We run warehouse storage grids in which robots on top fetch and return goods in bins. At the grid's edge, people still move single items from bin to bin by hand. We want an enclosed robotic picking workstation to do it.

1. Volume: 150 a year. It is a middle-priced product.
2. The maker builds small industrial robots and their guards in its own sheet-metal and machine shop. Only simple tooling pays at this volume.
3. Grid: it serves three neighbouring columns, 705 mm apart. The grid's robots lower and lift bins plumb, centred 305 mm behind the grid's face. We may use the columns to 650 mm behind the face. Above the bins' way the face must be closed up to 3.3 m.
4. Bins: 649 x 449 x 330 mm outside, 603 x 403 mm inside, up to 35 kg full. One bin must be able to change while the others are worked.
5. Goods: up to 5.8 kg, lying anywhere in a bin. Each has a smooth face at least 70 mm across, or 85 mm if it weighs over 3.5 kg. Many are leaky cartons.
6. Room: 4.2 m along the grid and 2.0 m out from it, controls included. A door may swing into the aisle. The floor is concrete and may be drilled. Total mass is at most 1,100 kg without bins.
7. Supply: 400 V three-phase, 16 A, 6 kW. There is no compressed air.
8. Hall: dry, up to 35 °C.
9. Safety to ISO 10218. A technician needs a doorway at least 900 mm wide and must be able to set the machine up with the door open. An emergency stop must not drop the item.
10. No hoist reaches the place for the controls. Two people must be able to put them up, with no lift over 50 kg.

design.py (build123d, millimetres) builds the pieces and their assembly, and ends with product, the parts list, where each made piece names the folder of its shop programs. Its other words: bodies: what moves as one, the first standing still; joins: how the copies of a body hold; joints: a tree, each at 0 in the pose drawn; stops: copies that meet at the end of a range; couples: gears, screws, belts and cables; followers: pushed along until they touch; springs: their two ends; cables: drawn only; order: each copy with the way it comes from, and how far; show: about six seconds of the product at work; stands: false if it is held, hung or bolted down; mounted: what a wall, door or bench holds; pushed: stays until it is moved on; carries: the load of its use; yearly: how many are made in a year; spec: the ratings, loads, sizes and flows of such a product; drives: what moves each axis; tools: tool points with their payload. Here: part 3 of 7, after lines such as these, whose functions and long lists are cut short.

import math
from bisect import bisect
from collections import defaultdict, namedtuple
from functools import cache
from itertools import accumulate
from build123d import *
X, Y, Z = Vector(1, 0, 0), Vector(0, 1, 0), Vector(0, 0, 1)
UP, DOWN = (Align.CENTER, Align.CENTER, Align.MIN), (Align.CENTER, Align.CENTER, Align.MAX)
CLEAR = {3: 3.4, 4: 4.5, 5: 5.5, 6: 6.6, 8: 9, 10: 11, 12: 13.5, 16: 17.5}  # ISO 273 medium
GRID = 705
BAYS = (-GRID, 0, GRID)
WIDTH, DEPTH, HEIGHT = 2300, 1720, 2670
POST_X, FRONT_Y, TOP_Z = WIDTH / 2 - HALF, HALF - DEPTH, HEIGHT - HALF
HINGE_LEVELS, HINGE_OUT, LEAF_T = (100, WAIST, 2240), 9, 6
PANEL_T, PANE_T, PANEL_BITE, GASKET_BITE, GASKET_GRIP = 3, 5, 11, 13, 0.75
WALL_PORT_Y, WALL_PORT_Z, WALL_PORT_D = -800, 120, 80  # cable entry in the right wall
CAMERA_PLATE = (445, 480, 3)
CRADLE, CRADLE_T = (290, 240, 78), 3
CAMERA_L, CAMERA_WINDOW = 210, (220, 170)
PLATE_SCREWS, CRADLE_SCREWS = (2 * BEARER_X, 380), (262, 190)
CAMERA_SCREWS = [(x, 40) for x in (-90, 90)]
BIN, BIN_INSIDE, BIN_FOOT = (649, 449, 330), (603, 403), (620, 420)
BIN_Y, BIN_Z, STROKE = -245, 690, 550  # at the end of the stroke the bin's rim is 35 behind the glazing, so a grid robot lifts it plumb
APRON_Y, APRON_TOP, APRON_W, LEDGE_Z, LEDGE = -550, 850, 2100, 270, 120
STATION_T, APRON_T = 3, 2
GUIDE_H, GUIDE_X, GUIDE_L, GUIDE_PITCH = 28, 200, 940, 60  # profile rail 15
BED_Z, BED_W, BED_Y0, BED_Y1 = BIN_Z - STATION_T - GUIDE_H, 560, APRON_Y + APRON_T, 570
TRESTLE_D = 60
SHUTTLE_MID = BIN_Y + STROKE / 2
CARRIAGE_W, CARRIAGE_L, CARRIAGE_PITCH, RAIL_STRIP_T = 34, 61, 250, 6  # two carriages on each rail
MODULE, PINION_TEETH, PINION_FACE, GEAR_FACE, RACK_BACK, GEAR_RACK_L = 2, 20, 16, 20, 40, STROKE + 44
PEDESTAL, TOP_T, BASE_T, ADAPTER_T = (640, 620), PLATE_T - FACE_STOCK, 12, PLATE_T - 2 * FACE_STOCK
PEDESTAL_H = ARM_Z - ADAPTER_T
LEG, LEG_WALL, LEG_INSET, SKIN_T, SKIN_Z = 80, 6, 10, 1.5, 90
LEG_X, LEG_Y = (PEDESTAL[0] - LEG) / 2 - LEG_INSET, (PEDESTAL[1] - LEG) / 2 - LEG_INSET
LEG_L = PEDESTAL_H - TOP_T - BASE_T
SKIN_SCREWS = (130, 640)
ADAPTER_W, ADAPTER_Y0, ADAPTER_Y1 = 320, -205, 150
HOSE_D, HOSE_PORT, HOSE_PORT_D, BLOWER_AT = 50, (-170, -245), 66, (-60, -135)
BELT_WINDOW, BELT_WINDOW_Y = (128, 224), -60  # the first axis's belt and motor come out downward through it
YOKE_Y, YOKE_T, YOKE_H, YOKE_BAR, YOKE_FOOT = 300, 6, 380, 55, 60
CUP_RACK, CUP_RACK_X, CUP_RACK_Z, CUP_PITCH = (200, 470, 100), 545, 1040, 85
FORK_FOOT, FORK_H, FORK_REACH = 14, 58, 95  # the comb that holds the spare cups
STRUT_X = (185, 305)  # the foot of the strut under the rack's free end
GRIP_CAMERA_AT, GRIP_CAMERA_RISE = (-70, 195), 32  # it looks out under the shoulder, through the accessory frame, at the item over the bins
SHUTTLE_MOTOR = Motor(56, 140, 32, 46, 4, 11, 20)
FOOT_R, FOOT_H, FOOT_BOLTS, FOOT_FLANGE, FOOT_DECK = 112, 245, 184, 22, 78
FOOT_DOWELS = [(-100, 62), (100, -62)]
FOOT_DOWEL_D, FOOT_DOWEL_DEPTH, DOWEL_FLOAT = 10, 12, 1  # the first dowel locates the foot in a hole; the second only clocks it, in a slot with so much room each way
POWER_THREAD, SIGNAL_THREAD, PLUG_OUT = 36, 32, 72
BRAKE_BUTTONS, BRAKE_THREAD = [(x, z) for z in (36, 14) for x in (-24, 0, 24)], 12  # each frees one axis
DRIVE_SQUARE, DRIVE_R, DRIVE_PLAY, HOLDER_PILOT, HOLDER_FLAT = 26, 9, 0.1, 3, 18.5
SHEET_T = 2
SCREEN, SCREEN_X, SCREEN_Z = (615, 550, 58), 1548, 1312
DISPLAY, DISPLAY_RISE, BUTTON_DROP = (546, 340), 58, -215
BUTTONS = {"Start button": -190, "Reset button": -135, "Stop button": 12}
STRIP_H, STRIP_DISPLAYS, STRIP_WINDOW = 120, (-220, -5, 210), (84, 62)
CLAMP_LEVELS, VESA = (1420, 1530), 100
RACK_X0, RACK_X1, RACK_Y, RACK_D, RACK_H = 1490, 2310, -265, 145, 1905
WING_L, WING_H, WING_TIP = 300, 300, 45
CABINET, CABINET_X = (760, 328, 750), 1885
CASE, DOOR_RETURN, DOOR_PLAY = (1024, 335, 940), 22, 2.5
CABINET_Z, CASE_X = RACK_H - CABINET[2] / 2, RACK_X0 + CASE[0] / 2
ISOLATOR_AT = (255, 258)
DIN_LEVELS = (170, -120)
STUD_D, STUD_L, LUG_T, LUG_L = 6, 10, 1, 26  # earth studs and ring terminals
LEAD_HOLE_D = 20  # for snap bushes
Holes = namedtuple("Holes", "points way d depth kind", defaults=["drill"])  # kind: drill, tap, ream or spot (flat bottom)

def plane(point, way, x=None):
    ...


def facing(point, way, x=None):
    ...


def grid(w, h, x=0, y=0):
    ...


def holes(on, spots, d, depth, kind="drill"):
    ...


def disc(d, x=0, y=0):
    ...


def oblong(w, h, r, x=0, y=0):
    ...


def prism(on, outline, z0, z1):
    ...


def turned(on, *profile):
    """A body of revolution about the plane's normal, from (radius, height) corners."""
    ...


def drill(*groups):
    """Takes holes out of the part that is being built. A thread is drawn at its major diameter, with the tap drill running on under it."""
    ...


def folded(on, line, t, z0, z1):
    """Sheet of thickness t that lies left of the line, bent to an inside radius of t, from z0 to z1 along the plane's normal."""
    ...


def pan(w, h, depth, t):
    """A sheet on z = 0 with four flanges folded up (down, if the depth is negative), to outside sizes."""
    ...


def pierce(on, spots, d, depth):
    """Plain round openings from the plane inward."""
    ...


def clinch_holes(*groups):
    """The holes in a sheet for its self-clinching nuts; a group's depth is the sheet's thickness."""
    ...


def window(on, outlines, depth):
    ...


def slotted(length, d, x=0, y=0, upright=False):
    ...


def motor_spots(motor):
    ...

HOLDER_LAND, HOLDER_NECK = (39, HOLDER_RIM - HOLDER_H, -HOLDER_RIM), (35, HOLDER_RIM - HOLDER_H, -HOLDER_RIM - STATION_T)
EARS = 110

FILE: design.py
def eared(w, h, depth):
    """A small device with a fixing ear at each end."""
    with BuildPart() as device:
        Box(w, h, depth, align=UP)
        fillet(device.edges().filter_by(Axis.Z), 6)
        Box(EARS + 22, 26, LEAF_T, align=UP)
        pierce(Plane.XY.offset(LEAF_T), [(-EARS / 2, 0), (EARS / 2, 0)], CLEAR[8], LEAF_T)
    return device.part


@cache
def make_release_station():
    with BuildPart() as station:
        add(eared(72, 72, 45))
        with Locations((0, 0, 45)):
            Cylinder(14, 10, align=UP)
        with Locations((0, 0, 55)):
            Cone(24, 18, 14, align=UP)
    return station.part


@cache
def make_bin_lamp():
    with BuildPart() as lamp:
        add(eared(86, 64, 34))
        with Locations((0, 0, 34)):
            Cone(28, 22, 12, align=UP)
    return lamp.part

@cache
def make_rubber_grommet(hole=WALL_PORT_D, t=PANEL_T):
    with BuildPart() as ring:
        Cylinder(hole / 2 + hole / 14, t + 5)
        Cylinder(hole / 2 + 7, t, mode=Mode.SUBTRACT)
        Cylinder(hole / 2, t)
        Hole(hole / 2 - 4)
    return ring.part


CLIP_R, CLIP_REACH, CLIP_T = 13, 24, 3


@cache
def make_cable_clip():
    with BuildPart() as clip:
        with BuildSketch():
            with Locations((0, CLIP_REACH / 2 - 5)):
                Rectangle(20, CLIP_REACH + 10)
            Circle(CLEAR[8] / 2, mode=Mode.SUBTRACT)
        extrude(amount=CLIP_T)
        loop = plane((10, CLIP_REACH, CLIP_R), X)
        add(prism(loop, disc(2 * CLIP_R - 0.4), -20, 0))
        pierce(loop, [(0, 0)], 22, 20)
    return clip.part


FLOOR_COVER, FLOOR_COVER_X = (460, 140, 30), 680


@cache
def make_floor_cover():  # over the cables that cross the way in from the door
    length, w, h = FLOOR_COVER
    with BuildPart() as ramp:
        with BuildSketch(Plane.YZ):
            Polygon((-w / 2, 0), (-40, 0), (-40, 21), (40, 21), (40, 0), (w / 2, 0), (w / 2, 6), (40, h), (-40, h), (-w / 2, 6), align=None)
        extrude(amount=length / 2, both=True)
        pierce(Plane.XY.offset(h), grid(length - 80, w - 30), CLEAR[6], h)
    return ramp.part


# ================================================================ Cameras
CAMERA_PLATE_NUTS, CAMERA_LEAD = [holes(Plane.XY.offset(CAMERA_PLATE[2]), grid(*CRADLE_SCREWS), 5, CAMERA_PLATE[2])], (50, -160)


@cache
def make_camera_plate():
    w, h, t = CAMERA_PLATE
    with BuildPart() as plate:
        with BuildSketch():
            RectangleRounded(w, h, 8)
            RectangleRounded(*CAMERA_WINDOW, 10, mode=Mode.SUBTRACT)
            with Locations((-112, 42 - h / 2), (112, 42 - h / 2)):  # hand holds
                RectangleRounded(56, 50, 12, mode=Mode.SUBTRACT)
            with Locations((0, -h / 2)):
                RectangleRounded(36, 50, 10, mode=Mode.SUBTRACT)
            with Locations(*grid(*PLATE_SCREWS)):
                Circle(CLEAR[8] / 2, mode=Mode.SUBTRACT)
        extrude(amount=t)
        pierce(Plane.XY.offset(t), [CAMERA_LEAD], LEAD_HOLE_D, t)
        clinch_holes(*CAMERA_PLATE_NUTS)
    return plate.part


@cache
def make_camera_cradle():
    w, d, h = CRADLE
    with BuildPart() as cradle:
        add(folded(Plane.YZ, [(-d / 2, h), (-d / 2, 0), (d / 2, 0), (d / 2, h)], CRADLE_T, -w / 2, w / 2))
        with BuildSketch(Plane.XZ):
            Polygon((-w / 2, 0), (w / 2, 0), (w / 2, 22), (w / 2 - 50, h), (50 - w / 2, h), (-w / 2, 22), align=None)
        extrude(amount=d, both=True, mode=Mode.INTERSECT)
        top, front = Plane.XY.offset(CRADLE_T), plane((0, -d / 2, 0), -Y)
        window(top, [oblong(*CAMERA_WINDOW, 10)], CRADLE_T)
        pierce(top, grid(*CRADLE_SCREWS), CLEAR[5], CRADLE_T)
        window(front, [oblong(150, 42, 5, 0, 43)], CRADLE_T)
        pierce(front, CAMERA_SCREWS, CLEAR[6], d)
    return cradle.part


CAMERA_HALF = CRADLE[1] / 2 - CRADLE_T
CAMERA_HOLES = [holes(plane(way * CAMERA_HALF, way, X if way.Y < 0 else -X), CAMERA_SCREWS, 6, 12, "tap") for way in (-Y, Y)]


@cache
def make_camera():
    with BuildPart() as camera:
        with BuildSketch(Plane.YZ) as side:
            Polygon((-CAMERA_HALF, 8), (CAMERA_HALF, 8), (CAMERA_HALF, 70), (70, 100), (-70, 100), (-CAMERA_HALF, 70), align=None)
            fillet(side.vertices().filter_by(lambda v: v.Y > 90), 40)
        extrude(amount=CAMERA_L / 2, both=True)
        with Locations((0, 0, 8)):
            Box(CAMERA_L - 10, CAMERA_WINDOW[1] - 16, 30, align=DOWN)
        pierce(plane((0, 0, -22), -Z), [(-65, 0), (0, 0), (65, 0)], 36, 6)  # two lenses and the projector
        pierce(plane((0, -CAMERA_HALF, 43), -Y), [(-50, 0), (-17, 0), (17, 0), (50, 0)], 18, 12)  # sockets
        window(plane((-CAMERA_L / 2, 0, 62), -X), [oblong(110, 44, 14)], 6)
        drill(*CAMERA_HOLES)
    return camera.part


READER_DROP, READER_T, READER_BACK, READER_SCREWS = 100, 3, 25, [(-32, 0), (32, 0)]


@cache
def make_reader_bracket():
    with BuildPart() as bracket:
        add(folded(Plane.YZ, [(-45, -READER_DROP), (READER_BACK, -READER_DROP), (READER_BACK, 0), (-READER_BACK, 0)], READER_T, -50, 50))
        pierce(Plane.XY, [(0, 0)], CLEAR[8], READER_T)
        pierce(Plane.XY.offset(READER_T - READER_DROP), [(x, -12) for x, _ in READER_SCREWS], CLEAR[5], READER_T)
        pierce(Plane.XY.offset(READER_T - READER_DROP), [(0, 0)], 16, READER_T)
    return bracket.part


READER_HOLES = [holes(Plane.XY, READER_SCREWS, 5, 10, "tap")]


@cache
def make_barcode_reader():
    with BuildPart() as reader:
        Box(92, 66, 58, align=DOWN)
        chamfer(reader.edges().group_by(Axis.Z)[0], 9)
        pierce(plane((0, 0, -58), -Z), [(0, 0)], 34, 5)
        drill(*READER_HOLES)
    return reader.part


# ================================================================ Bin stations, each about the middle of its bay
TRESTLE_W, TRESTLE_H = BED_W - 2 * STATION_T, BED_Z - STATION_T
GUIDE_SCREWS = range(20 - GUIDE_L // 2, GUIDE_L // 2, GUIDE_PITCH)
END_SENSORS = [(CARRIAGE_W / 2 + 21 - GUIDE_X, SHUTTLE_MID + side * (STROKE + CARRIAGE_PITCH) / 2) for side in (-1, 1)]
BIN_SENSOR = (-110, BIN_Y + STROKE)  # looks up through the tray where the grid sets the bin down
SENSORS, SENSOR_H, SENSOR_SCREWS, SENSOR_LEAD = [*END_SENSORS, BIN_SENSOR], 11, (-10, 10), 45
SENSOR_SPOTS = [(x + u, y) for x, y in SENSORS for u in SENSOR_SCREWS]
HOOD, HOOD_EDGE, HOOD_SCREWS = (34, 30, 25.5), 16, [(-8, -42), (-8, 42)]  # back, half width and height of the pinion's hood
HOOD_SPOTS = [(x, SHUTTLE_MID + y) for x, y in HOOD_SCREWS]
TRESTLE_SCREWS, APRON_SCREWS = (-140, 140), [(x, z) for x in (-220, 220) for z in (380, 560)]
BED_TOP = Plane.XY.offset(BED_Z)
BED_NUTS = [holes(BED_TOP, SENSOR_SPOTS + HOOD_SPOTS, 4, STATION_T)]
TRESTLE_ENDS = (BED_Y0 + TRESTLE_D / 2 + 5, BED_Y1 - TRESTLE_D / 2 - 5)
BED_SIDE_Z = BED_Z - 55


@cache
def make_station_bed():
    with BuildPart() as bed:
        add(folded(Plane.XZ, [(BED_W / 2, BED_Z - 80), (BED_W / 2, BED_Z), (-BED_W / 2, BED_Z), (-BED_W / 2, BED_Z - 80)], STATION_T, -BED_Y1, -BED_Y0))
        pierce(BED_TOP, [(x, y) for x in TRESTLE_SCREWS for y in TRESTLE_ENDS], CLEAR[6], STATION_T)
        pierce(plane((BED_W / 2, 0, BED_SIDE_Z), X), [(y, 0) for y in TRESTLE_ENDS], CLEAR[6], BED_W)
        pierce(BED_TOP, [(0, SHUTTLE_MID)], SHUTTLE_MOTOR.pilot + 0.4, STATION_T)
        pierce(BED_TOP, [(x, SHUTTLE_MID + y) for x, y in motor_spots(SHUTTLE_MOTOR)], CLEAR[4], STATION_T)
        pierce(BED_TOP, [(x, SHUTTLE_MID + y) for x in (-GUIDE_X, GUIDE_X) for y in GUIDE_SCREWS], CLEAR[5], STATION_T)  # wide, to set the rails parallel
        pierce(BED_TOP, [(x + SENSOR_LEAD, y) for x, y in SENSORS], LEAD_HOLE_D, STATION_T)
        clinch_holes(*BED_NUTS)
    return bed.part


RAIL_STRIP_HOLES = [holes(Plane.XY.offset(RAIL_STRIP_T), [(0, y) for y in GUIDE_SCREWS], 4, RAIL_STRIP_T + 2, "tap")]


@cache
def make_rail_strip():
    """Takes a rail's screws under the bed."""
    with BuildPart() as strip:
        with BuildSketch():
            RectangleRounded(20, GUIDE_L, 4)
        extrude(amount=RAIL_STRIP_T)
        drill(*RAIL_STRIP_HOLES)
    return strip.part


@cache
def make_pinion_hood():
    """The rack closes its fourth side."""
    back, half, high = HOOD
    toe, gap = half + 22, 2 * SHEET_T
    with BuildPart() as hood:
        add(folded(Plane.YZ, [(toe, SHEET_T), (half, SHEET_T), (half, high), (-half, high), (-half, SHEET_T), (-toe, SHEET_T)], SHEET_T, gap - back, HOOD_EDGE))
        add(folded(Plane.XZ, [(0, high), (-back, high), (-back, SHEET_T)], SHEET_T, gap - half, half - gap))
        pierce(Plane.XY.offset(SHEET_T), HOOD_SCREWS, CLEAR[4], SHEET_T)
    return hood.part


TRESTLE_NUTS = [holes(plane((0, TRESTLE_D / 2 + 5, TRESTLE_H), Z), [(x, 0) for x in TRESTLE_SCREWS], 6, STATION_T),
                *[holes(plane(way * TRESTLE_W / 2 + Vector(0, TRESTLE_D / 2 + 5, BED_SIDE_Z), way), [(0, 0)], 6, STATION_T) for way in (X, -X)],
                holes(plane((0, 0, 0), -Y), APRON_SCREWS, 6, STATION_T)]


@cache
def make_trestle():
    with BuildPart() as trestle:
        add([s.moved(facing((0, 0, TRESTLE_H / 2), Y)) for s in pan(TRESTLE_W, TRESTLE_H, TRESTLE_D, STATION_T)])
        window(plane((0, 0, 320), -Y), [oblong(390, 540, 40)], STATION_T)
        pierce(Plane.XY.offset(STATION_T), [(x, TRESTLE_D / 2 + 5) for x in (-200, 200)], CLEAR[10], STATION_T)
        clinch_holes(*TRESTLE_NUTS)
    return trestle.part


CARRIAGE_SCREWS, GEAR_RACK_SCREWS = grid(26, 26), [(RACK_BACK - 8, y) for y in (-180, 0, 180)]
TRAY_SCREWS = [(x + u, y + v) for x, y in grid(2 * GUIDE_X, CARRIAGE_PITCH) for u, v in CARRIAGE_SCREWS]


@cache
def make_bin_tray():
    with BuildPart() as tray:
        add(pan(BIN_FOOT[0] + 14, BIN_FOOT[1] + 14, 28, STATION_T))
        top = Plane.XY.offset(STATION_T)
        pierce(top, TRAY_SCREWS, CLEAR[4], STATION_T)
        pierce(top, [(BIN_SENSOR[0], 0)], 30, STATION_T)
        window(top, [slotted(2, CLEAR[5], *spot) for spot in GEAR_RACK_SCREWS], STATION_T)  # to set the backlash
    return tray.part


PINION_R, PRESSURE, BACKLASH = MODULE * PINION_TEETH / 2, math.radians(20), 0.1
GEAR_RACK_HOLES = [holes(Plane.XY, GEAR_RACK_SCREWS, 5, 12, "tap")]


@cache
def make_gear_rack():
    """Hangs under the tray, its teeth toward -x."""
    pitch = math.pi * MODULE
    gap = [(PINION_R + h, side * (pitch / 4 + BACKLASH / 2 - h * math.tan(PRESSURE))) for side, h in ((1, -MODULE), (1, 1.25 * MODULE), (-1, 1.25 * MODULE), (-1, -MODULE))]
    teeth = [(x, STROKE / 2 - k * pitch + y) for k in range(-3, int((STROKE + GEAR_RACK_L) / 2 / pitch)) for x, y in gap]
    with BuildPart() as rack:
        with BuildSketch():
            Polygon((RACK_BACK, GEAR_RACK_L / 2), (PINION_R - MODULE, GEAR_RACK_L / 2), *teeth, (PINION_R - MODULE, -GEAR_RACK_L / 2), (RACK_BACK, -GEAR_RACK_L / 2), align=None)
        extrude(amount=GEAR_FACE, dir=-Z)
        drill(*GEAR_RACK_HOLES)
    return rack.part


@cache
def make_guide_rail():  # profile rail 15
    with BuildPart() as rail:
        Box(15, GUIDE_L, 15, align=UP)
        with Locations((-7.5, 0, 10), (7.5, 0, 10)):
            Box(3, GUIDE_L, 4, mode=Mode.SUBTRACT)
        with Locations(*[(0, y, 15) for y in GUIDE_SCREWS]):
            CounterBoreHole(CLEAR[4] / 2, 3.75, 5)
    return rail.part


CARRIAGE_HOLES = [holes(Plane.XY.offset(GUIDE_H), CARRIAGE_SCREWS, 4, 5, "tap")]


@cache
def make_guide_carriage():
    with BuildPart() as carriage:
        with Locations((0, 0, 4.3)):
            Box(CARRIAGE_W, CARRIAGE_L, GUIDE_H - 4.3, align=UP)
        Box(15.1, CARRIAGE_L, 15.05, align=UP, mode=Mode.SUBTRACT)
        with Locations((-7.05, 0, 10), (7.05, 0, 10)):
            Box(2, CARRIAGE_L, 3.9)
        drill(*CARRIAGE_HOLES)
    return carriage.part


END_STOP_SEAT = 21


@cache
def make_end_stop():
    """Straddles a rail, on its last screw."""
    with BuildPart() as stop:
        with Locations((0, 0, 4)):
            Box(CARRIAGE_W, 2 * GUIDE_SCREWS[-1] - STROKE - CARRIAGE_PITCH - CARRIAGE_L, 22, align=UP)
        Box(15.2, CARRIAGE_L, 15, align=UP, mode=Mode.SUBTRACT)
        with Locations((0, 0, 26)):
            CounterBoreHole(CLEAR[4] / 2, 3.75, 26 - END_STOP_SEAT)
    return stop.part


@cache
def make_end_sensor():
    """Its slots set the 2 mm gap to the carriage."""
    with BuildPart() as sensor:
        Box(38, 18, SENSOR_H, align=UP)
        window(Plane.XY.offset(SENSOR_H), [slotted(2, CLEAR[4], u) for u in SENSOR_SCREWS], SENSOR_H)
    return sensor.part


@cache
def make_bin_sensor():
    with BuildPart() as sensor:
        Box(38, 18, SENSOR_H, align=UP)
        pierce(Plane.XY.offset(SENSOR_H), [(u, 0) for u in SENSOR_SCREWS], CLEAR[4], SENSOR_H)
        pierce(Plane.XY.offset(SENSOR_H), [(0, 0)], 9, 1)  # lens
    return sensor.part


STRIP_SCREWS, STRIP_DROP = [(x, APRON_TOP - 45) for x in (-1000, -350, 350, 1000)], 80
APRON_NUTS = [holes(plane((0, APRON_Y, 0), -Y), STRIP_SCREWS, 4, APRON_T)]
LEDGE_SLOTS = [x + u for x in BAYS for u in (-90, 90)]


@cache
def make_apron():
    with BuildPart() as apron:
        add(folded(Plane.YZ, [(APRON_Y + 40, APRON_TOP), (APRON_Y, APRON_TOP), (APRON_Y, LEDGE_Z), (APRON_Y - LEDGE, LEDGE_Z), (APRON_Y - LEDGE, 0)], APRON_T, -APRON_W / 2, APRON_W / 2))
        front = plane((0, APRON_Y, 0), -Y)
        pierce(front, [(x + u, z) for x in BAYS for u, z in APRON_SCREWS], CLEAR[6], APRON_T)
        pierce(front, [spot for x in (-GRID / 2, GRID / 2) for spot in grid(60, 90, x, 545)], CLEAR[6], APRON_T)  # for accessories
        window(front, [slotted(80, 30, x, APRON_TOP - 42) for x in BAYS], APRON_T)
        window(Plane.XY.offset(LEDGE_Z), [slotted(100, 22, x, APRON_Y - LEDGE / 2) for x in LEDGE_SLOTS], APRON_T)
        window(plane((0, APRON_Y - LEDGE, 0), -Y), [oblong(180, 80, 10, APRON_W / 2)], APRON_T)  # the ledge stands on the floor, and the stations' cables pass here
        clinch_holes(*APRON_NUTS)
    return apron.part


@cache
def make_edge_guard():
    y, z = APRON_Y - APRON_T, APRON_TOP + 2 * APRON_T
    with BuildPart() as strip:
        add(folded(Plane.YZ, [(y + 44, z), (y, z), (y, z - STRIP_DROP)], APRON_T, -APRON_W / 2, APRON_W / 2))
        front = plane((0, y, 0), -Y)
        pierce(front, STRIP_SCREWS, CLEAR[4], APRON_T)
        window(front, [slotted(80, 30, x, APRON_TOP - 42) for x in BAYS], APRON_T)  # hand holds
    return strip.part


BIN_FLOOR = 12


@cache
def make_bin():
    w, d, h = BIN
    with BuildPart() as tote:
        with BuildSketch():
            RectangleRounded(BIN_INSIDE[0] + 8, BIN_INSIDE[1] + 8, 16)
        extrude(amount=h)
        with BuildSketch(Plane.XY.offset(h)):
            RectangleRounded(w, d, 18)
        extrude(amount=-28)
        with BuildSketch():
            RectangleRounded(*BIN_FOOT, 18)
        extrude(amount=40)
        with Locations((0, 0, 40)):  # ribs
            with GridLocations(108, 1, 6, 1):
                Box(4, d - 14, h - 60, align=UP)
            with GridLocations(1, 110, 1, 4):
                Box(w - 14, 4, h - 60, align=UP)
        with BuildSketch(Plane.XY.offset(BIN_FLOOR)):
            RectangleRounded(*BIN_INSIDE, 12)
        extrude(amount=h, mode=Mode.SUBTRACT)
        Box(BIN_FOOT[0] - 40, BIN_FOOT[1] - 40, 7, align=UP, mode=Mode.SUBTRACT)
    return tote.part


CARTON, CAN = (140, 125, 240), (100, 240)


@cache
def make_carton():
    with BuildPart() as carton:
        Box(*CARTON, align=UP)
    return carton.part


@cache
def make_can():
    with BuildPart() as can:
        Cylinder(CAN[0] / 2, CAN[1], align=UP)
    return can.part


# ================================================================ Pedestal, about the arm's first axis
ADAPTER_SCREWS = grid(ADAPTER_W - 44, ADAPTER_Y1 - ADAPTER_Y0 - 44, 0, (ADAPTER_Y0 + ADAPTER_Y1) / 2)
YOKE_SCREWS = [(x, YOKE_Y - YOKE_FOOT + 20) for x in (-200, 0, 200)]
STRUT_Y = YOKE_Y - YOKE_T - CUP_RACK[1]
STRUT_SCREWS = [(x, STRUT_Y + 26) for x in (STRUT_X[0] + 15, STRUT_X[1] - 15)]
GRIP_CAMERA_SCREWS = [(GRIP_CAMERA_AT[0] + x, GRIP_CAMERA_AT[1]) for x in (-EARS / 2, EARS / 2)]
BASE_ANCHORS = grid(300, 520)
BLOWER_FEET, BLOWER_LIFT, BLOWER_PORT = grid(290, 100), 25, 110
TOP_FACE = Plane.XY.offset(TOP_T)
HATCH_SPOTS, BASE_EARTH = grid(BELT_WINDOW[0] + 28, BELT_WINDOW[1] - 24, 0, BELT_WINDOW_Y), (250, 100)
PEDESTAL_TOP_HOLES = [holes(TOP_FACE, ADAPTER_SCREWS, 12, TOP_T + 4, "tap"), holes(TOP_FACE, YOKE_SCREWS + STRUT_SCREWS + GRIP_CAMERA_SCREWS, 8, TOP_T + 3, "tap"),
                      Holes(list(map(Vector, HATCH_SPOTS)), -Z, 6, 12, "tap")]
PEDESTAL_BASE_HOLES = [holes(Plane.XY.offset(BASE_T), [(BLOWER_AT[0] + x, BLOWER_AT[1] + y) for x, y in BLOWER_FEET], 8, BASE_T + 3, "tap"),
                       holes(Plane.XY.offset(BASE_T), [BASE_EARTH], 6, BASE_T + 2, "tap")]


def pedestal_top_blank(thickness):
    with BuildPart() as blank:
        with BuildSketch():
            RectangleRounded(*PEDESTAL, 10)
            with Locations(HOSE_PORT):
                Circle(HOSE_PORT_D / 2, mode=Mode.SUBTRACT)
            with Locations((0, BELT_WINDOW_Y)):
                RectangleRounded(*BELT_WINDOW, 20, mode=Mode.SUBTRACT)
        extrude(amount=thickness)
    return blank.part


@cache
def make_pedestal_top():
    with BuildPart() as top:
        add(pedestal_top_blank(TOP_T))
        drill(*PEDESTAL_TOP_HOLES)
    return top.part


@cache
def make_belt_hatch():  # closes the window from below
    with BuildPart() as hatch:
        with BuildSketch():
            with Locations((0, BELT_WINDOW_Y)):
                RectangleRounded(BELT_WINDOW[0] + 52, BELT_WINDOW[1] + 24, 12)
            with Locations(*HATCH_SPOTS):
                Circle(CLEAR[6] / 2, mode=Mode.SUBTRACT)
        extrude(amount=SKIN_T)
    return hatch.part


@cache
def make_pedestal_base():
    with BuildPart() as base:
        with BuildSketch():
            RectangleRounded(*PEDESTAL, 10)
            with Locations((0, 90)):
                RectangleRounded(420, 260, 30, mode=Mode.SUBTRACT)
            with Locations(*BASE_ANCHORS):
                Circle(CLEAR[16] / 2, mode=Mode.SUBTRACT)
        extrude(amount=BASE_T)
        drill(*PEDESTAL_BASE_HOLES)
    return base.part


PEDESTAL_LEG_HOLES = [holes(plane(way * LEG / 2 + Z * (z - BASE_T), way), [(0, 0)], 6, LEG_WALL + 2, "tap") for way in (X, Y) for z in SKIN_SCREWS]


@cache
def make_pedestal_leg():
    with BuildPart() as leg:
        with BuildSketch():
            RectangleRounded(LEG, LEG, 1.5 * LEG_WALL)
            RectangleRounded(LEG - 2 * LEG_WALL, LEG - 2 * LEG_WALL, LEG_WALL / 2, mode=Mode.SUBTRACT)
        extrude(amount=LEG_L)
        drill(*PEDESTAL_LEG_HOLES)
    return leg.part


CASE_FAN = (120, 38, 105)  # side, depth, pitch of its screws
# The blower's exhaust is led out through the back, where three fans draw 360 m3/h in under the skins and past its motor.
# Even with all of its 1.8 kW left inside, that air is 15 K warmer than the hall's
PEDESTAL_FANS, EXHAUST_AT, EXHAUST_BORE, OUTLET_FLANGE = [(x, 590) for x in (-130, 0, 130)], (-160, 450), 42, (76, 3, 62)


def fan_bolts(fans):
    return [spot for at in fans for spot in grid(CASE_FAN[2], CASE_FAN[2], *at)]


def fan_guards(on, fans, t):
    window(on, [slotted(84 if abs(k) < 4 else 54, 8, x, y + 12 * k) for x, y in fans for k in range(-4, 5)], t)
    pierce(on, fan_bolts(fans), CLEAR[4], t)


def outlet_bolts(x=0, y=0):
    return grid(OUTLET_FLANGE[2], OUTLET_FLANGE[2], x, y)


def skin(between, vents):
    top = PEDESTAL_H - TOP_T - 12
    with BuildPart() as sheet:
        with BuildSketch():
            with Locations((0, (SKIN_Z + top) / 2)):
                RectangleRounded(2 * between + LEG - 16, top - SKIN_Z, 4)
            with Locations(*[(x, z) for x in (-between, between) for z in SKIN_SCREWS]):
                Circle(CLEAR[6] / 2, mode=Mode.SUBTRACT)
            if vents:
                with Locations((0, 500)), GridLocations(130, 22, 3, 11):
                    SlotOverall(100, 8, mode=Mode.SUBTRACT)
        extrude(amount=SKIN_T)
    return sheet.part


@cache
def make_pedestal_front():
    return skin(LEG_X, False)


@cache
def make_pedestal_back():
    outside = Plane.XY.offset(SKIN_T)
    with BuildPart() as back:
        add(skin(LEG_X, False))
        fan_guards(outside, PEDESTAL_FANS, SKIN_T)
        pierce(outside, [EXHAUST_AT], EXHAUST_BORE, SKIN_T)
        pierce(outside, outlet_bolts(*EXHAUST_AT), CLEAR[4], SKIN_T)
    return back.part


@cache
def make_pedestal_side():
    return skin(LEG_Y, True)


ADAPTER_FACE = Plane.XY.offset(ADAPTER_T)
ADAPTER_PLATE_HOLES = [holes(ADAPTER_FACE, grid(FOOT_BOLTS, FOOT_BOLTS), 16, ADAPTER_T + 4, "tap"), holes(ADAPTER_FACE, FOOT_DOWELS, FOOT_DOWEL_D, 14, "ream"),
                       holes(ADAPTER_FACE, ADAPTER_SCREWS, CLEAR[12], ADAPTER_T + 1)]


def adapter_blank(stock):
    with BuildPart() as blank:
        with BuildSketch(Plane.XY.offset(-stock)):
            with Locations((0, (ADAPTER_Y0 + ADAPTER_Y1) / 2)):
                RectangleRounded(ADAPTER_W, ADAPTER_Y1 - ADAPTER_Y0, 22)
            with Locations((0, BELT_WINDOW_Y)):
                RectangleRounded(*BELT_WINDOW, 20, mode=Mode.SUBTRACT)
        extrude(amount=ADAPTER_T + 2 * stock)
    return blank.part


@cache
def make_adapter_plate():
    with BuildPart() as plate:
        add(adapter_blank(0))
        drill(*ADAPTER_PLATE_HOLES)
    return plate.part


CUP_RACK_BOLTS = [(CUP_RACK_X + x, CUP_RACK_Z - 22) for x in (-60, 60)]


@cache
def make_accessory_frame():
    """Stands on the pedestal's back edge; its ear carries the cup rack."""
    low, high, ear, rack = PEDESTAL[0] / 2 - 10, 405, CUP_RACK_X + CUP_RACK[0] / 2 + 8, CUP_RACK_Z - PEDESTAL_H
    with BuildPart() as frame:
        add(folded(Plane.YZ, [(YOKE_Y - YOKE_FOOT, 0), (YOKE_Y, 0), (YOKE_Y, YOKE_H)], YOKE_T, -ear, ear))
        with BuildSketch(Plane.XZ) as outline:
            Polygon((-low, -10), (low, -10), (low, 40), (high - 30, rack - 110), (ear, rack - 110), (ear, rack), (high + 30, rack), (high, YOKE_H), (-high, YOKE_H), (-low, 40), align=None)
            fillet(outline.vertices().filter_by(lambda v: v.Y > 100), 8)
            with BuildSketch(mode=Mode.SUBTRACT) as opening:
                Polygon((YOKE_BAR - low + 5, 70), (low - YOKE_BAR - 5, 70), (high - YOKE_BAR - 15, YOKE_H - YOKE_BAR), (YOKE_BAR + 15 - high, YOKE_H - YOKE_BAR), align=None)
                fillet(opening.vertices(), 10)
        extrude(amount=-YOKE_Y, mode=Mode.INTERSECT)
        pierce(Plane.XY.offset(YOKE_T), YOKE_SCREWS, CLEAR[8], YOKE_T)
        pierce(plane((0, YOKE_Y - YOKE_T, -PEDESTAL_H), -Y), CUP_RACK_BOLTS, CLEAR[8], YOKE_T)
    return frame.part


@cache
def make_rack_strut():  # carries the rack's free end
    (x0, x1), tip, rack = STRUT_X, CUP_RACK_X + CUP_RACK[0] / 2 - 6, CUP_RACK_Z - PEDESTAL_H
    with BuildPart() as strut:
        add(folded(Plane.YZ, [(STRUT_Y - YOKE_T, rack), (STRUT_Y - YOKE_T, 0), (STRUT_Y + 45, 0)], YOKE_T, x0, tip))
        with BuildSketch(Plane.XZ) as outline:
            Polygon((x0, -10), (x1, -10), (x1, 40), (tip - 170, rack - CUP_RACK[2]), (tip, rack - 60), (tip, rack), (tip - 230, rack), (x0, 70), align=None)
            fillet(outline.vertices().filter_by(lambda v: v.Y > 100), 8)
        extrude(amount=YOKE_Y, mode=Mode.INTERSECT)
        pierce(Plane.XY.offset(YOKE_T), STRUT_SCREWS, CLEAR[8], YOKE_T)
        pierce(plane((0, STRUT_Y - YOKE_T, -PEDESTAL_H), -Y), CUP_RACK_BOLTS, CLEAR[8], YOKE_T)
    return strut.part


CUP_SPOTS = [(60, 115 - k * CUP_PITCH) for k in range(4)]  # the first is free, for the cup that is on the tool
FORK_BOLTS = [(-3, y - CUP_PITCH / 2) for _, y in CUP_SPOTS[:-1]]


@cache
def make_cup_fork():
    """The arm slides a holder's neck in from the side and lowers its land into the seat. Going up, the lower flange strips it off the magnet."""
    y0, y1 = CUP_SPOTS[-1][1] - CUP_PITCH / 2, CUP_SPOTS[0][1] + CUP_PITCH / 2
    with BuildPart() as comb:
        add(folded(Plane.XZ, [(-FORK_FOOT, 0), (FORK_FOOT, 0), (FORK_FOOT, FORK_H - STATION_T), (FORK_REACH, FORK_H - STATION_T)], STATION_T, -y1, -y0))
        with BuildSketch(Plane.XY.offset(FORK_H)):
            with Locations(*CUP_SPOTS):
                Circle(HOLDER_LAND[0] / 2 + 0.3)
                mouth, tip = HOLDER_NECK[0] / 2 + 0.5, FORK_REACH - CUP_SPOTS[0][0]
                Polygon((0, -mouth), (tip - 10, -mouth), (tip, -mouth - 5), (tip, mouth + 5), (tip - 10, mouth), (0, mouth), align=None)
            split(bisect_by=Plane.YZ.offset(CUP_SPOTS[0][0] - HOLDER_FLAT - 0.3))  # for the holder's flat
        extrude(amount=-STATION_T, mode=Mode.SUBTRACT)
        pierce(Plane.XY.offset(STATION_T), FORK_BOLTS, CLEAR[6], STATION_T)
    return comb.part


@cache
def make_cup_rack():
    w, d, h = CUP_RACK
    with BuildPart() as rack:
        add(pan(w, d, -h, STATION_T))
        with Locations(*[(side * (w - STATION_T) / 2, d / 2 - STATION_T, -h) for side in (-1, 1)]):  # the sides reach the frame and prop the rack
            Box(STATION_T, 2 * STATION_T, h - 12, align=UP)
        pierce(Plane.XY, FORK_BOLTS, CLEAR[6], STATION_T)
        window(Plane.XY, [slotted(260, 24, -30, -20, True)], STATION_T)
        pierce(plane((0, -d / 2, 0), -Y), [(x - CUP_RACK_X, z - CUP_RACK_Z) for x, z in CUP_RACK_BOLTS], CLEAR[8], d)
    return rack.part


@cache
def make_grip_camera():
    with BuildPart() as camera:
        add(eared(84, 76, 105))
        lens = plane((0, 23, 82), Y.rotate(Axis.X, GRIP_CAMERA_RISE))
        add(prism(lens, oblong(100, 80, 5), 0, 40), mode=Mode.SUBTRACT)
        pierce(lens, [(0, 0)], 44, 6)
    return camera.part


# The air goes from the cup through tool, hose, filter, valve and relief valve into the blower, and out by the silencer and the exhaust hose.
BLOWER_H, PORT_D, PORT_PITCH, RELIEF_H, VALVE_H, FILTER_H = 200, 41.9, 2.309, 70, 90, 170  # ports G 1 1/4
BLOWER_PORTS, BLOWER_MOTOR_R, CUFF_L = [(-BLOWER_PORT, -BLOWER_PORT), (BLOWER_PORT, -BLOWER_PORT)], 80, 28
# The valves and the filter are screwed together on the bench and stand on a flat-seated union, so that only its nut turns beside the motor.
UNION_THREAD, UNION_HEX, UNION_FACE, UNION_LIP, UNION_H, UNION_TAIL, SILENCER_H = 59.6, 12, 28, 33, 60, 50, 170  # the nut is G 2


@cache
def make_blower():
    with BuildPart() as blower:
        Cylinder(140, 150, align=UP)
        fillet(blower.edges().sort_by(Axis.Z)[-1], 30)
        with Locations((0, 0, 150)):
            Cylinder(BLOWER_MOTOR_R, 250, align=UP)
        Box(320, 130, 6, align=UP)
        with Locations((0, -BLOWER_PORT, 90)):
            Box(2 * BLOWER_PORT, 50, 70, align=UP)
        with Locations(*[(x, y, 90) for x, y in BLOWER_PORTS]):
            Cylinder(30, BLOWER_H - 90, align=UP)
        pierce(Plane.XY.offset(BLOWER_H), BLOWER_PORTS, PORT_D, 80)
        pierce(Plane.XY.offset(6), BLOWER_FEET, CLEAR[8], 6)
    return blower.part


def in_line(d, h, socket=False):
    """A pipe part with a threaded spigot below, and a threaded socket above if another follows."""
    with BuildPart() as part:
        Cylinder(d / 2, h, align=UP)
        chamfer(part.edges().filter_by(GeomType.CIRCLE), 8)
        Cylinder(PORT_D / 2, 18, align=DOWN)
        if socket:
            pierce(Plane.XY.offset(h), [(0, 0)], PORT_D, 22)
        Hole(16)
    return part.part


def hose_cuff(on):
    r = HOSE_D / 2 + 0.3
    return turned(on, (21, -4), (r + 3, -4), (r + 3, CUFF_L), (r, CUFF_L), (r, 0), (21, 0))


@cache
def make_union_seat():
    with BuildPart() as nipple:
        with BuildSketch():
            RegularPolygon(30, 6, major_radius=False)
        extrude(amount=UNION_HEX)
        Cylinder(UNION_THREAD / 2, UNION_FACE, align=UP)
        Cylinder(PORT_D / 2, 18, align=DOWN)
        Hole(16)
    return nipple.part


@cache
def make_union_tail():
    r = UNION_TAIL / 2
    return turned(Plane.XY, (16, UNION_FACE), (r + 3, UNION_FACE), (r + 3, UNION_LIP), (r, UNION_LIP), (r, UNION_H), (PORT_D / 2, UNION_H), (PORT_D / 2, UNION_H - 22), (16, UNION_H - 22))


@cache
def make_union_nut():
    with BuildPart() as nut:
        with BuildSketch(Plane.XY.offset(UNION_HEX + 3)):
            RegularPolygon(33.5, 6, major_radius=False)
            Circle(UNION_TAIL / 2 + 0.3, mode=Mode.SUBTRACT)
        extrude(amount=UNION_LIP - UNION_HEX + 2)
        Cylinder(UNION_THREAD / 2, UNION_LIP, align=UP, mode=Mode.SUBTRACT)
    return nut.part


@cache
def make_relief_valve():
    """Lets air in while the cup is sealed, so that the blower stays cool."""
    with BuildPart() as valve:
        add(in_line(70, RELIEF_H, True))
        add(prism(plane((30, 0, RELIEF_H / 2), X), disc(40), 0, 60))
    return valve.part


@cache
def make_vacuum_valve():
    with BuildPart() as valve:
        add(in_line(76, VALVE_H, True))
        with Locations((0, 55, VALVE_H / 2)):  # coil and vacuum sensor
            Box(44, 60, 50)
    return valve.part


@cache
def make_vacuum_filter():
    with BuildPart() as bowl:
        add(in_line(86, FILTER_H))
        add(hose_cuff(Plane.XY.offset(FILTER_H)))
    return bowl.part


@cache
def make_silencer():
    with BuildPart() as can:
        add(in_line(70, SILENCER_H))
        add(hose_cuff(Plane.XY.offset(SILENCER_H)))
    return can.part


@cache
def make_exhaust_outlet():
    side, t, _ = OUTLET_FLANGE
    with BuildPart() as outlet:
        add(prism(Plane.XY, oblong(side, side, 6), 0, t))
        add(hose_cuff(Plane.XY.offset(t + 3)))
        pierce(Plane.XY.offset(t), outlet_bolts(), CLEAR[4], t)
        Hole(EXHAUST_BORE / 2)
    return outlet.part


@cache
def make_rubber_mount():
    with BuildPart() as mount:
        Cylinder(15, BLOWER_LIFT, align=UP)
        Cylinder(4, 10, align=DOWN)
        pierce(Plane.XY.offset(BLOWER_LIFT), [(0, 0)], 8, 13)
    return mount.part


# ================================================================ Screen: its face is z = 0
SCREEN_SIDE_SCREWS, BAR_SCREWS = (-200, 200), (-200, 200)
SCREEN_SCREW_Z, BACK_RETURN, SCREEN_DUCT = 14 - SCREEN[2], 24, (-232, -21, 22)


@cache
def make_screen_housing():
    w, h, d = SCREEN
    with BuildPart() as housing:
        add(pan(w, h, -d, SHEET_T))
        window(Plane.XY, [oblong(*DISPLAY, 3, 0, DISPLAY_RISE)], SHEET_T)
        pierce(Plane.XY, [(x, BUTTON_DROP) for x in BUTTONS.values()], 22.4, SHEET_T)  # IEC 60947-5-1
        window(Plane.XY, [slotted(44, 5, 105 + 40 * k + u, BUTTON_DROP, True) for k in range(3) for u in (0, 10, 20)], SHEET_T)  # loudspeaker
        pierce(plane((w / 2, 0, SCREEN_SCREW_Z), X), [(y, 0) for y in SCREEN_SIDE_SCREWS], CLEAR[4], w)
        under = plane((0, -h / 2, -18), -Y)
        pierce(under, [(x, 0) for x in BAR_SCREWS], CLEAR[4], SHEET_T)
        pierce(plane((SCREEN_DUCT[0], -h / 2, SCREEN_DUCT[1]), -Y), [(0, 0)], SCREEN_DUCT[2] + 1, SHEET_T)
    return housing.part


SCREEN_BACK_NUTS = [holes(plane(way * (SCREEN[0] / 2 - SHEET_T) + Z * 14, way), [(y, 0) for y in SCREEN_SIDE_SCREWS], 4, SHEET_T) for way in (X, -X)]


@cache
def make_screen_back():
    with BuildPart() as back:
        add(pan(SCREEN[0] - 2 * SHEET_T, SCREEN[1] - 2 * SHEET_T - 1, BACK_RETURN, SHEET_T))
        pierce(Plane.XY.offset(SHEET_T), grid(VESA, VESA, 0, DISPLAY_RISE), CLEAR[4], SHEET_T)
        clinch_holes(*SCREEN_BACK_NUTS)
    return back.part


TOUCH_BACK = SHEET_T - SCREEN[2]
TOUCH_HOLES = [holes(plane((0, 0, TOUCH_BACK), -Z), grid(VESA, VESA), 4, 10, "tap")]  # VESA 100


@cache
def make_touch_panel():
    with BuildPart() as touch:
        with Locations((0, 0, -SHEET_T)):
            Box(DISPLAY[0] + 20, DISPLAY[1] + 20, 22, align=DOWN)
            Box(320, 220, -SHEET_T - TOUCH_BACK, align=DOWN)
        drill(*TOUCH_HOLES)
    return touch.part


BRACKET_T, BRACKET_ARM, BRACKET_X = 6, 240, WIDTH / 2
BRACKET_Y = SCREEN[2] - DEPTH

@cache
def make_screen_bracket():
    """About the corner post's outer face and the floor."""
    reach, mid = SCREEN_X - BRACKET_X + 75, SCREEN_Z + DISPLAY_RISE
    with BuildPart() as bracket:
        add(folded(Plane.XY, [(reach, BRACKET_Y + BRACKET_T), (0, BRACKET_Y + BRACKET_T), (0, -DEPTH + 2)], BRACKET_T, 950, 1570))
        window(plane((0, BRACKET_Y, 0), -Y), [oblong(600, 500, 20, 380, mid - BRACKET_ARM / 2 - 250), oblong(600, 300, 20, 380, mid + BRACKET_ARM / 2 + 150)], BRACKET_T)
        pierce(plane((0, BRACKET_Y, 0), -Y), grid(VESA, VESA, SCREEN_X - BRACKET_X, mid), CLEAR[4], BRACKET_T)
        pierce(plane((BRACKET_T, FRONT_Y, 0), X), [(0, z) for z in (1000, *CLAMP_LEVELS)], CLEAR[8], BRACKET_T)
    return bracket.part


@cache
def make_clamping_lever():
    with BuildPart() as lever:
        Cylinder(11, 34, align=UP)
        Cylinder(4, 16, align=DOWN)
        with BuildSketch(Plane.XY.offset(22)):
            with Locations((22, 0)):
                SlotOverall(64, 18)
        extrude(amount=12)
    return lever.part


DISPLAY_BAR_HOLES = [holes(plane((0, STRIP_H / 2, -18), Y), [(x, 0) for x in BAR_SCREWS], 4, 8, "tap")]


@cache
def make_display_bar():
    with BuildPart() as bar:
        Box(SCREEN[0], STRIP_H, SCREEN[2], align=DOWN)
        fillet(bar.edges().filter_by(Axis.Z).group_by(Axis.Y)[0], 8)
        window(Plane.XY, [oblong(*STRIP_WINDOW, 3, x, 0) for x in STRIP_DISPLAYS], 8)
        with Locations(*[(x + 78, -14, 0) for x in STRIP_DISPLAYS]):  # confirm buttons
            Cylinder(12, 4, align=UP)
        duct = plane((SCREEN_DUCT[0], STRIP_H / 2 + 6, SCREEN_DUCT[1]), Y)  # its spigot lines the hole in the housing
        add(prism(duct, disc(SCREEN_DUCT[2]), -6, 0))
        pierce(duct, [(0, 0)], SCREEN_DUCT[2] - 4, STRIP_H + 6)
        drill(*DISPLAY_BAR_HOLES)
    return bar.part


@cache
def make_display_bezel():
    with BuildPart() as bezel:
        add(prism(Plane.XY, oblong(*STRIP_WINDOW, 3), -8, 3))
        window(Plane.XY.offset(3), [oblong(STRIP_WINDOW[0] - 20, STRIP_WINDOW[1] - 20, 1)], 4)
    return bezel.part


@cache
def make_display_glass():
    with BuildPart() as glass:
        add(prism(Plane.XY, oblong(STRIP_WINDOW[0] - 20, STRIP_WINDOW[1] - 20, 1), -1, 2))
    return glass.part


def panel_device(thread, collar, behind, *head):
    """For a round panel hole: a collar on z = 0, a threaded barrel below, and the head's outline above."""
    with BuildPart() as device:
        add(turned(Plane.XY, (0, -behind), (thread / 2 - 1.5, -behind), (thread / 2 - 1.5, -14), (thread / 2, -14), (thread / 2, 0), (collar / 2, 0), *head, (0, head[-1][1])))
    return device.part


@cache
def make_push_button():
    return panel_device(22, 30, 46, (15, 11), (12, 11), (12, 14))


@cache
def make_blanking_cap():
    return panel_device(22, 30, 16, (15, 2), (13, 4))


@cache
def make_stop_button():
    return panel_device(22, 28, 46, (14, 16), (20, 18), (20, 27), (14, 33))


@cache
def make_stop_legend():
    with BuildPart() as ring:
        Cone(27, 22, 8, align=UP)
        Hole(11.2)
    return ring.part


ISOLATOR_BODY, ISOLATOR_EARS, COUPLING_L = (50, 70, 80), (-45, 45), 30


@cache
def make_isolator():
    """Stands on the cabinet's back, so that no live wire hangs on the door"""
    with BuildPart() as switch:
        Box(ISOLATOR_BODY[0], 110, 4, align=UP)
        Box(*ISOLATOR_BODY, align=UP)
        Cylinder(4, CABINET[1] - COUPLING_L + 13, align=UP)  # square shaft
        pierce(Plane.XY.offset(4), [(0, z) for z in ISOLATOR_EARS], CLEAR[6], 4)
    return switch.part


@cache
def make_isolator_handle():
    with BuildPart() as handle:
        add(panel_device(22, 64, COUPLING_L, (32, 8), (24, 12), (24, 30)))
        with BuildSketch(Plane.XY.offset(30)):
            with Locations((0, -28)):
                SlotOverall(110, 24, rotation=90)
        extrude(amount=18)
        pierce(plane((0, 0, -COUPLING_L), -Z), [(0, 0)], 12, 16)
    return handle.part


@cache
def make_arm_socket(thread):
    r = thread / 2
    return panel_device(thread, thread + 10, 16, (r + 5, 4), (r + 2, 4), (r + 2, 20), (r + 5, 20), (r + 5, 48), (r - 5, PLUG_OUT))


@cache
def make_brake_button():
    """Its cap lies below the collar, so that only a fingertip presses it."""
    return panel_device(BRAKE_THREAD, 18, 15, (9, 5), (6.5, 5), (6.5, 3))


@cache
def make_panel_nut(thread):
    with BuildPart() as nut:
        with BuildSketch():
            RegularPolygon(thread / 2 + 3.5, 6, major_radius=False)
            Circle(thread / 2, mode=Mode.SUBTRACT)
        extrude(amount=5)
    return nut.part


# ================================================================ Control rack: the front of each sheet is z = 0
RACK_W, RACK_X = RACK_X1 - RACK_X0, (RACK_X0 + RACK_X1) / 2
DIN_BOLTS = [(x, z) for x in (-290, 290) for z in DIN_LEVELS]
WING_Z, WING_BOLTS = RACK_H - WING_H / 2, (-90, 90)
ISOLATOR_BOLTS = [(ISOLATOR_AT[0], ISOLATOR_AT[1] + z) for z in ISOLATOR_EARS]
MAINS_X, MAINS_HOLE = RACK_X1 + 70, 25
CASE_BOLTS, CASE_RETURN = [(x, z) for x in (RACK_X0 + 35, RACK_X1 - 35) for z in (200, 750)], 60
CASE_FLOOR, CASE_SCREWS = 26, (-110, 110)
RISER_X, RISER_LOW, RISER_HIGH = CABINET_X + 250, 780, CABINET_Z - 305  # the cables climb from case to cabinet inside the column
COLUMN_STUD = plane((RISER_X - RACK_X - 130, 1000 - RACK_H / 2, -SHEET_T), -Z)


@cache
def make_rack_column():
    with BuildPart() as column:
        add(pan(RACK_W, RACK_H, -RACK_D, SHEET_T))
        face = Plane.XY.shift_origin((-RACK_X, -RACK_H / 2, 0))
        pierce(face, [(CABINET_X + x, CABINET_Z + z) for x, z in DIN_BOLTS + ISOLATOR_BOLTS] + CASE_BOLTS, CLEAR[6], SHEET_T)
        pierce(face, [(RISER_X, RISER_LOW), (RISER_X, RISER_HIGH)], WALL_PORT_D, SHEET_T)
        pierce(COLUMN_STUD, [(0, 0)], STUD_D, SHEET_T)
        pierce(plane((RACK_W / 2, WING_Z - RACK_H / 2, -40), X), [(z, 0) for z in WING_BOLTS], CLEAR[6], SHEET_T)
        pierce(plane((0, -RACK_H / 2, -RACK_D / 2), -Y), [(-300, 0), (300, 0)], CLEAR[10], SHEET_T)
    return column.part


@cache
def make_rack_wing():
    with BuildPart() as wing:
        add(pan(WING_L, WING_H, -RACK_D, SHEET_T))
        with BuildSketch(Plane.XZ):
            Polygon((-WING_L / 2, 0), (-WING_L / 2, -RACK_D), (10 - WING_L / 2, -RACK_D), (WING_L / 2 - 10, -WING_TIP), (WING_L / 2, -WING_TIP), (WING_L / 2, 0), align=None)
        extrude(amount=WING_H, both=True, mode=Mode.INTERSECT)
        pierce(plane((-WING_L / 2, 0, -40), -X), [(z, 0) for z in WING_BOLTS], CLEAR[6], SHEET_T)
        pierce(plane((60 - WING_L / 2, WING_H / 2, -55), Y), [(0, 0)], 34, SHEET_T)  # a way for the mains, where they drop from the ceiling; nothing is lifted by it
        pierce(Plane.XY, [(MAINS_X - RACK_X1 - WING_L / 2, 0)], MAINS_HOLE, SHEET_T)
    return wing.part


CABINET_RIGHT, CABINET_LEFT = plane((CABINET[0] / 2, 0, 0), X), plane((-CABINET[0] / 2, 0, 0), -X)  # along them: height, then depth
SIDE_BOX, SIDE_BOX_AT = (240, 170, 292), (CABINET[2] / 2 - 146, CABINET[1] - 83)
FAN, FAN_AT = (245, 110, 300), (-112, CABINET[1] - 78)
SIDE_SCREWS = [(u, 0) for u in (-100, 100)]
ENTRY_AT, ENTRY_SCREWS = (120, -70), [(-105, 0), (105, 0)]
SPARE_WAYS = [(292, -50), *((-265 - 37 * row, -190 - 21 * row - 42 * k) for row in range(2) for k in range(2))]
GRILLE, GRILLE_CUTOUT, GRILLE_AT = (117, 117, 6), 92, (-185, -115)  # a size 1 exhaust filter
CABINET_NUTS = [holes(CABINET_LEFT, [(ENTRY_AT[0] + u, ENTRY_AT[1]) for u, _ in ENTRY_SCREWS], 4, SHEET_T)]
CABINET_STUD, DOOR_STUD = plane((CABINET[0] / 2 - SHEET_T, 60, 45), -X, -Y), plane((35 - CABINET[0] / 2, 100, -SHEET_T), -Z, -Y)
DOOR_LAP, PIVOT_OUT, CABINET_HINGES = DOOR_PLAY + SHEET_T, 6, (-250, 250)
# Back and sides are one sheet; roof, floor and the frame that the door seals on are welded to it all round, and ground flush.
FRAME_W, SEAL_W, SEAL_T, SEAL_GAP, CABINET_LOCK_AT = 25, 15, 3, 2, (CABINET[0] / 2 - 55, 0)
CABINET_WALL = CABINET[1] - SEAL_GAP - SHEET_T
OUTLETS, OUTLET_FILTER = [(180 - 50 * k, -depth) for k in range(8) for depth in (190, 240)], (390, 90, 8)


@cache
def make_cabinet_body():
    """Its back is z = 0."""
    w, _, h = CABINET
    with BuildPart() as body:
        add(folded(Plane.XZ, [(-w / 2, CABINET_WALL), (-w / 2, 0), (w / 2, 0), (w / 2, CABINET_WALL)], SHEET_T, SHEET_T - h / 2, h / 2 - SHEET_T))
        pierce(Plane.XY.offset(SHEET_T), DIN_BOLTS + ISOLATOR_BOLTS, CLEAR[6], SHEET_T)
        pierce(Plane.XY.offset(SHEET_T), [(RISER_X - CABINET_X, RISER_HIGH - CABINET_Z)], WALL_PORT_D, SHEET_T)
        for at, opening in ((SIDE_BOX_AT, 60), (FAN_AT, 90)):
            pierce(CABINET_RIGHT, [(at[0] + u, at[1]) for u, _ in SIDE_SCREWS], CLEAR[6], SHEET_T)
            pierce(CABINET_RIGHT, [at], opening, SHEET_T)
        window(CABINET_LEFT, [oblong(180, 44, 10, *ENTRY_AT)], SHEET_T)
        pierce(CABINET_LEFT, OUTLETS, 10, SHEET_T)
        pierce(CABINET_LEFT, SPARE_WAYS, 22.4, SHEET_T)
        window(CABINET_LEFT, [oblong(GRILLE_CUTOUT, GRILLE_CUTOUT, 2, *GRILLE_AT)], SHEET_T)
        pierce(CABINET_STUD, [(0, 0)], STUD_D, SHEET_T)
        clinch_holes(*CABINET_NUTS)
    return body.part


@cache
def make_cabinet_end():
    with BuildPart() as end:
        with BuildSketch() as outline:
            Rectangle(CABINET[0], CABINET_WALL, align=(Align.CENTER, Align.MAX))
            fillet(outline.vertices().group_by(Axis.Y)[-1], 2 * SHEET_T)
        extrude(amount=SHEET_T)
    return end.part


def cabinet_ring(inset, width, t):
    w, _, h = CABINET
    with BuildPart() as ring:
        with BuildSketch():
            Rectangle(w - 2 * inset, h - 2 * inset)
            RectangleRounded(w - 2 * (inset + width), h - 2 * (inset + width), 6, mode=Mode.SUBTRACT)
        extrude(amount=t)
    return ring.part


@cache
def make_cabinet_frame():
    return cabinet_ring(0, FRAME_W, SHEET_T)


@cache
def make_cabinet_seal():
    return cabinet_ring(5, SEAL_W, SEAL_T)


@cache
def make_outlet_filter():
    with BuildPart() as mat:
        Box(*OUTLET_FILTER, align=UP)
    return mat.part


@cache
def make_cabinet_lock():
    with BuildPart() as housing:
        add(panel_device(22, 27, 16, (13.5, 1), (12.5, 2)))
        Hole(7)
    return housing.part


@cache
def make_cabinet_cam():
    """Takes a double-bit key."""
    grip = 2 * SHEET_T + SEAL_GAP
    with BuildPart() as cam:
        Cylinder(6.95, 17, align=DOWN)
        Cylinder(2.5, 2, align=UP)
        with BuildSketch(Plane.YZ):
            Polygon((10, -16.1), (10, -20), (-24, -20), (-34, -grip - 4), (-44, -grip - 4), (-44, -grip), (-32, -grip), (-22, -16.1), align=None)
        extrude(amount=9, both=True)
    return cam.part


@cache
def make_cabinet_door():
    w, _, h = CABINET
    with BuildPart() as door:
        add(pan(w + 2 * DOOR_LAP, h + 2 * DOOR_LAP, -DOOR_RETURN, SHEET_T))
        pierce(Plane.XY, [ISOLATOR_AT, CABINET_LOCK_AT], 22.4, SHEET_T)
        pierce(DOOR_STUD, [(0, 0)], STUD_D, SHEET_T)
    return door.part


@cache
def make_bullet_hinge(upper):
    """About its pin on z."""
    with BuildPart() as half:
        Cylinder(5, 25, align=UP if upper else DOWN)
        with Locations((PIVOT_OUT - DOOR_LAP - 1.5, -11, 0) if upper else (PIVOT_OUT - 1.5, 9, -25)):
            Box(3, 22, 25, align=UP)
        Cylinder(3.05 if upper else 3, 19 if upper else 18, align=UP, mode=Mode.SUBTRACT if upper else Mode.ADD)
    return half.part


# The case stands on z = 0 with its back on y = 0. Its front comes off, and the devices slide out that way.
CASE_LAP, CASE_FRONT_SCREWS = 34, [(22 - CASE[1] / 2, z) for z in (150, 790)]
CASE_SIDES = {side: plane((side * CASE[0] / 2, -CASE[1] / 2, 0), X * side, Y * side) for side in (-1, 1)}
CASE_SIDE_NUTS = {side: [holes(on, [(side * y, z) for y, z in CASE_FRONT_SCREWS], 4, SHEET_T)] for side, on in CASE_SIDES.items()}
CASE_FANS = [(-65, 790), (65, 790)]  # they carry 900 W out, with the air 11 K warmer
# For setting up, on the case's right side: the mode switch, and the teach pendant with its socket and holder.
MODE_SWITCH_AT, PENDANT_SOCKET_AT, PENDANT_AT = (-100, 600), (132, 500), (25, 420)
PENDANT, PENDANT_GLAND, HOLSTER_T, HOLSTER_BOLTS, HOOK = (160, 240, 45), (-50, 20), 2, [(-25, -30), (60, -30)], (40, 66, 80)  # the hook's width, drop and reach


def case_side(side, back):
    w, d, h = CASE
    with BuildPart() as wall:
        add(folded(Plane.XY, [(side * w / 2, 2 * SHEET_T + 1 - d), (side * w / 2, 0), (back, 0)][::side], SHEET_T, 0, h))
        pierce(CASE_SIDES[side], [(y, z) for y in CASE_SCREWS for z in (CASE_FLOOR - 15, h - 15)], CLEAR[4], SHEET_T)
        pierce(plane((0, -SHEET_T, 0), -Y), [(x - CASE_X, z) for x, z in CASE_BOLTS if side * (x - CASE_X) > 0], CLEAR[6], SHEET_T)
        clinch_holes(*CASE_SIDE_NUTS[side])
    return wall.part


@cache
def make_case_left():
    with BuildPart() as wall:
        add(case_side(-1, CASE_RETURN - CASE[0] / 2))
        pierce(CASE_SIDES[-1], [(0, WALL_PORT_Z)], WALL_PORT_D, SHEET_T)
        window(CASE_SIDES[-1], [slotted(200, 8, 0, 260 + 16 * k) for k in range(14)], SHEET_T)  # air inlets
    return wall.part


@cache
def make_case_right():
    with BuildPart() as wall:
        add(case_side(1, RACK_X1 - CASE_X - CASE_RETURN))
        fan_guards(CASE_SIDES[1], CASE_FANS, SHEET_T)
        pierce(CASE_SIDES[1], [MODE_SWITCH_AT, PENDANT_SOCKET_AT], 22.4, SHEET_T)
        pierce(CASE_SIDES[1], [(PENDANT_AT[0] + x, PENDANT_AT[1] + y) for x, y in HOLSTER_BOLTS], CLEAR[6], SHEET_T)
    return wall.part


@cache
def make_case_front():
    (w, d, h), x = CASE, CASE[0] / 2 + SHEET_T
    with BuildPart() as front:
        add(folded(Plane.XY, [(-x, CASE_LAP - d), (-x, -d), (x, -d), (x, CASE_LAP - d)], SHEET_T, 0, h))
        pierce(CASE_SIDES[1].offset(SHEET_T), CASE_FRONT_SCREWS, CLEAR[4], 2 * x)
    return front.part


@cache
def make_case_fan():
    side, depth, pitch = CASE_FAN
    with BuildPart() as fan:
        add(prism(Plane.XY, oblong(side, side, 6), 0, depth))
        pierce(Plane.XY.offset(depth), [(0, 0)], side - 4.4, depth)
        pierce(Plane.XY.offset(depth), grid(pitch, pitch), 4.3, depth)
        with Locations((0, 0, 2)):  # the hub on its struts
            Cylinder(27, depth - 4, align=UP)
            Box(side - 2, 5, 4, align=UP)
            Box(5, side - 2, 4, align=UP)
    return fan.part


@cache
def make_mode_switch():
    with BuildPart() as switch:
        add(panel_device(22, 30, 46, (15, 11), (10, 11), (10, 18)))
        with Locations((0, 0, 18)):  # its key
            Box(2.5, 20, 22, align=UP)
    return switch.part


@cache
def make_teach_pendant():
    """Its back is z = 0, and its foot y = 0."""
    (w, h, t), (x, tail) = PENDANT, PENDANT_GLAND
    with BuildPart() as pendant:
        add(prism(Plane.XY, oblong(w, h, 12, 0, h / 2), 0, t))
        window(Plane.XY.offset(t), [oblong(w - 30, h - 90, 3, 0, h / 2 - 15)], 1)  # touch screen
        add(turned(plane((w / 2 - 30, h - 28, t), Z), (0, 0), (11, 0), (11, 10), (16, 12), (16, 19), (11, 23), (0, 23)))  # stop button
        with Locations((-w / 2, h - 80, t / 2)):  # enabling switch, under the fingers of the hand that holds it
            Box(14, 70, 22)
        add(prism(plane((x, 0, t / 2), -Y), disc(16), 0, tail))
    return pendant.part


@cache
def make_pendant_holder():
    """A pocket on a wall plate, and under it a hook for the lead."""
    (w, _, t), (wide, drop, reach), low = PENDANT, HOOK, (Align.CENTER, Align.MIN, Align.MIN)
    with BuildPart() as holder:
        with Locations((0, -drop - 4)):
            Box(w + 2 + 2 * HOLSTER_T, drop + 74, HOLSTER_T, align=low)
            Box(wide, 4, reach, align=low)
        with Locations((0, -drop - 4, reach - 4)):
            Box(wide, 30, 4, align=low)
        with Locations((0, -HOLSTER_T)):
            Box(w + 2 + 2 * HOLSTER_T, 70 + HOLSTER_T, t + 2 + 2 * HOLSTER_T, align=low)
        with Locations((0, 0, HOLSTER_T)):
            Box(w + 2, 70, t + 2, align=low, mode=Mode.SUBTRACT)
        with Locations((PENDANT_GLAND[0], -HOLSTER_T, 12)):  # the lead's way in
            Box(22, 70 + HOLSTER_T, t, align=low, mode=Mode.SUBTRACT)
        pierce(Plane.XY.offset(HOLSTER_T), HOLSTER_BOLTS, CLEAR[6], HOLSTER_T)
    return holder.part


CASE_DEVICES = {"Drive controller": ((450, 290, 620), 230), "Vision computer": ((180, 280, 430), -170), "Backup supply": ((110, 260, 220), -370)}  # size, place
CASE_END_NUTS = [*(holes(plane(way * (CASE[0] / 2 - SHEET_T) - Z * 15, way), [(y, 0) for y in CASE_SCREWS], 4, SHEET_T) for way in (X, -X)),
                 holes(Plane.XY, [(x + side * (size[0] / 2 + 10), 0) for size, x in CASE_DEVICES.values() for side in (-1, 1)], 4, SHEET_T)]
